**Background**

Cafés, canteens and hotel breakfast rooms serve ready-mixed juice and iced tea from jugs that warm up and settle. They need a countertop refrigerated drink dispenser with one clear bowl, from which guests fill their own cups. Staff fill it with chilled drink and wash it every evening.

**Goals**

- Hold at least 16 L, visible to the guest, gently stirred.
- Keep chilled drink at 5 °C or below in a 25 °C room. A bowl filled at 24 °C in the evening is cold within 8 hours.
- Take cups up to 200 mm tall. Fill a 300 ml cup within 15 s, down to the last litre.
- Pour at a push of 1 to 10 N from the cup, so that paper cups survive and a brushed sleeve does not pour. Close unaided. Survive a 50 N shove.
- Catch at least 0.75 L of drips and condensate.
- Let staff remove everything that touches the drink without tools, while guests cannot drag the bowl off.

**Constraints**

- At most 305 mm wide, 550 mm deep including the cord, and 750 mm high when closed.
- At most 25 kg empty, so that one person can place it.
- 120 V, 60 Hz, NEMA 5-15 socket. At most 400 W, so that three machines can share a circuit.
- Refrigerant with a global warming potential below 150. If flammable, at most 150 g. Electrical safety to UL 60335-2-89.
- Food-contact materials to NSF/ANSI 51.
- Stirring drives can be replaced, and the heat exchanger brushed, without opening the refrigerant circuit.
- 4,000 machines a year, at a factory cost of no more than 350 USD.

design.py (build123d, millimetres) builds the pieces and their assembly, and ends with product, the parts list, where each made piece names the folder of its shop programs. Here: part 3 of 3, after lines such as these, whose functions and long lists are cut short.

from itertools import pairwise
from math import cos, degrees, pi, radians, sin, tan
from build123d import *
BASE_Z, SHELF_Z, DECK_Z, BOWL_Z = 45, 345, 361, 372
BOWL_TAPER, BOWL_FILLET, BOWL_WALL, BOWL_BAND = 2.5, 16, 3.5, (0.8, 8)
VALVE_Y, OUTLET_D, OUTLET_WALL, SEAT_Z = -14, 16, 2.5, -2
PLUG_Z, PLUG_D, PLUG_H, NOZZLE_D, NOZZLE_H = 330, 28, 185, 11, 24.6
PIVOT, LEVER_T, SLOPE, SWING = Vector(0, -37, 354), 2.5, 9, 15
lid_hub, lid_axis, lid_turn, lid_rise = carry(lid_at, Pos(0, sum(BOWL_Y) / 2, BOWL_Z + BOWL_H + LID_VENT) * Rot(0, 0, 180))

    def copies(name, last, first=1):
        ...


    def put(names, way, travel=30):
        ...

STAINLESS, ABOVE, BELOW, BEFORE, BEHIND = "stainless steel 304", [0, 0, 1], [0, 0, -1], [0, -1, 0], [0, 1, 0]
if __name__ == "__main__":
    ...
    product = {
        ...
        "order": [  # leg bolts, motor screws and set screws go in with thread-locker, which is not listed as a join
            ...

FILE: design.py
            {"put": ["Bowl-1"], "turn": {"at": [0, 308, BOWL_Z + BOWL_FILLET], "axis": [-1, 0, 0], "angle": 4}, "path": [[0, 0, 1], [0, -8, 0], [0, 0, 80]]},
            put(copies("Axle", 2), ABOVE, 260),
            *[step for k in (1, 2) for step in (
                {"group": f"impeller {k}", "steps": [put(f"Impeller magnet-{k}", ABOVE), put(f"Impeller-{k}", ABOVE), put(f"Impeller cap-{k}", BELOW)]},
                put(f"@impeller {k}", ABOVE, 260))],
            put("Baffle-1", ABOVE, 260), put("Cup lever-1", [0, -cos(radians(SLOPE)), sin(radians(SLOPE))], 60),
            {"group": "valve", "steps": [put("Valve plug-1", ABOVE), put("Valve O-ring-1", BELOW, 50)]}, put("@valve", ABOVE, 300),
            put("Lid-1", [1, 0, 0]),
        ],
        "show": [
            {"move": {"lid.slide": lid_rise + 150}, "seconds": 0.7}, {"move": {"lid.turn": lid_turn}, "seconds": 0.7}, {"move": {"lid.slide": lid_rise}, "seconds": 0.4},
            {"move": {"switch": 17}, "seconds": 0.4},
            *[{"move": {"pour": pour, **dict.fromkeys(("motor 1", "motor 2", "fan"), 360 * k)}, "seconds": 1, "steady": True} for k, pour in enumerate((0, SWING, SWING, 0), 1)],
        ],
        "carries": [{"on": ["Bowl-1"], "newtons": 205}, {"on": ["Drip grid-1"], "newtons": 50}],

        "spec": {
            "grams": 22300, "volts": 120, "watts": 270,
            "work": [{"drive": "pour", "by": "finger", "out": "valve", "travel": 5, "newtons": 6.9},
                     *[{"drive": f"motor {k}", "by": "motor", "out": f"stir {k}", "travel": 360, "newtons": 20, "rated": 100} for k in (1, 2)]],
            "loads": [{"on": "Cup lever-1", "newtons": 50, "way": BEHIND, "at": PIVOT + (15, 26, -66)}],
            "flows": [{"of": "juice", "bar": 0.03, "in": [0, VALVE_Y - 19, BOWL_Z + 9], "out": [0, VALVE_Y, PLUG_Z + 14], "open": {"pour": SWING}, "shut": {"pour": 0}, "bore": 8}],
        },
    }
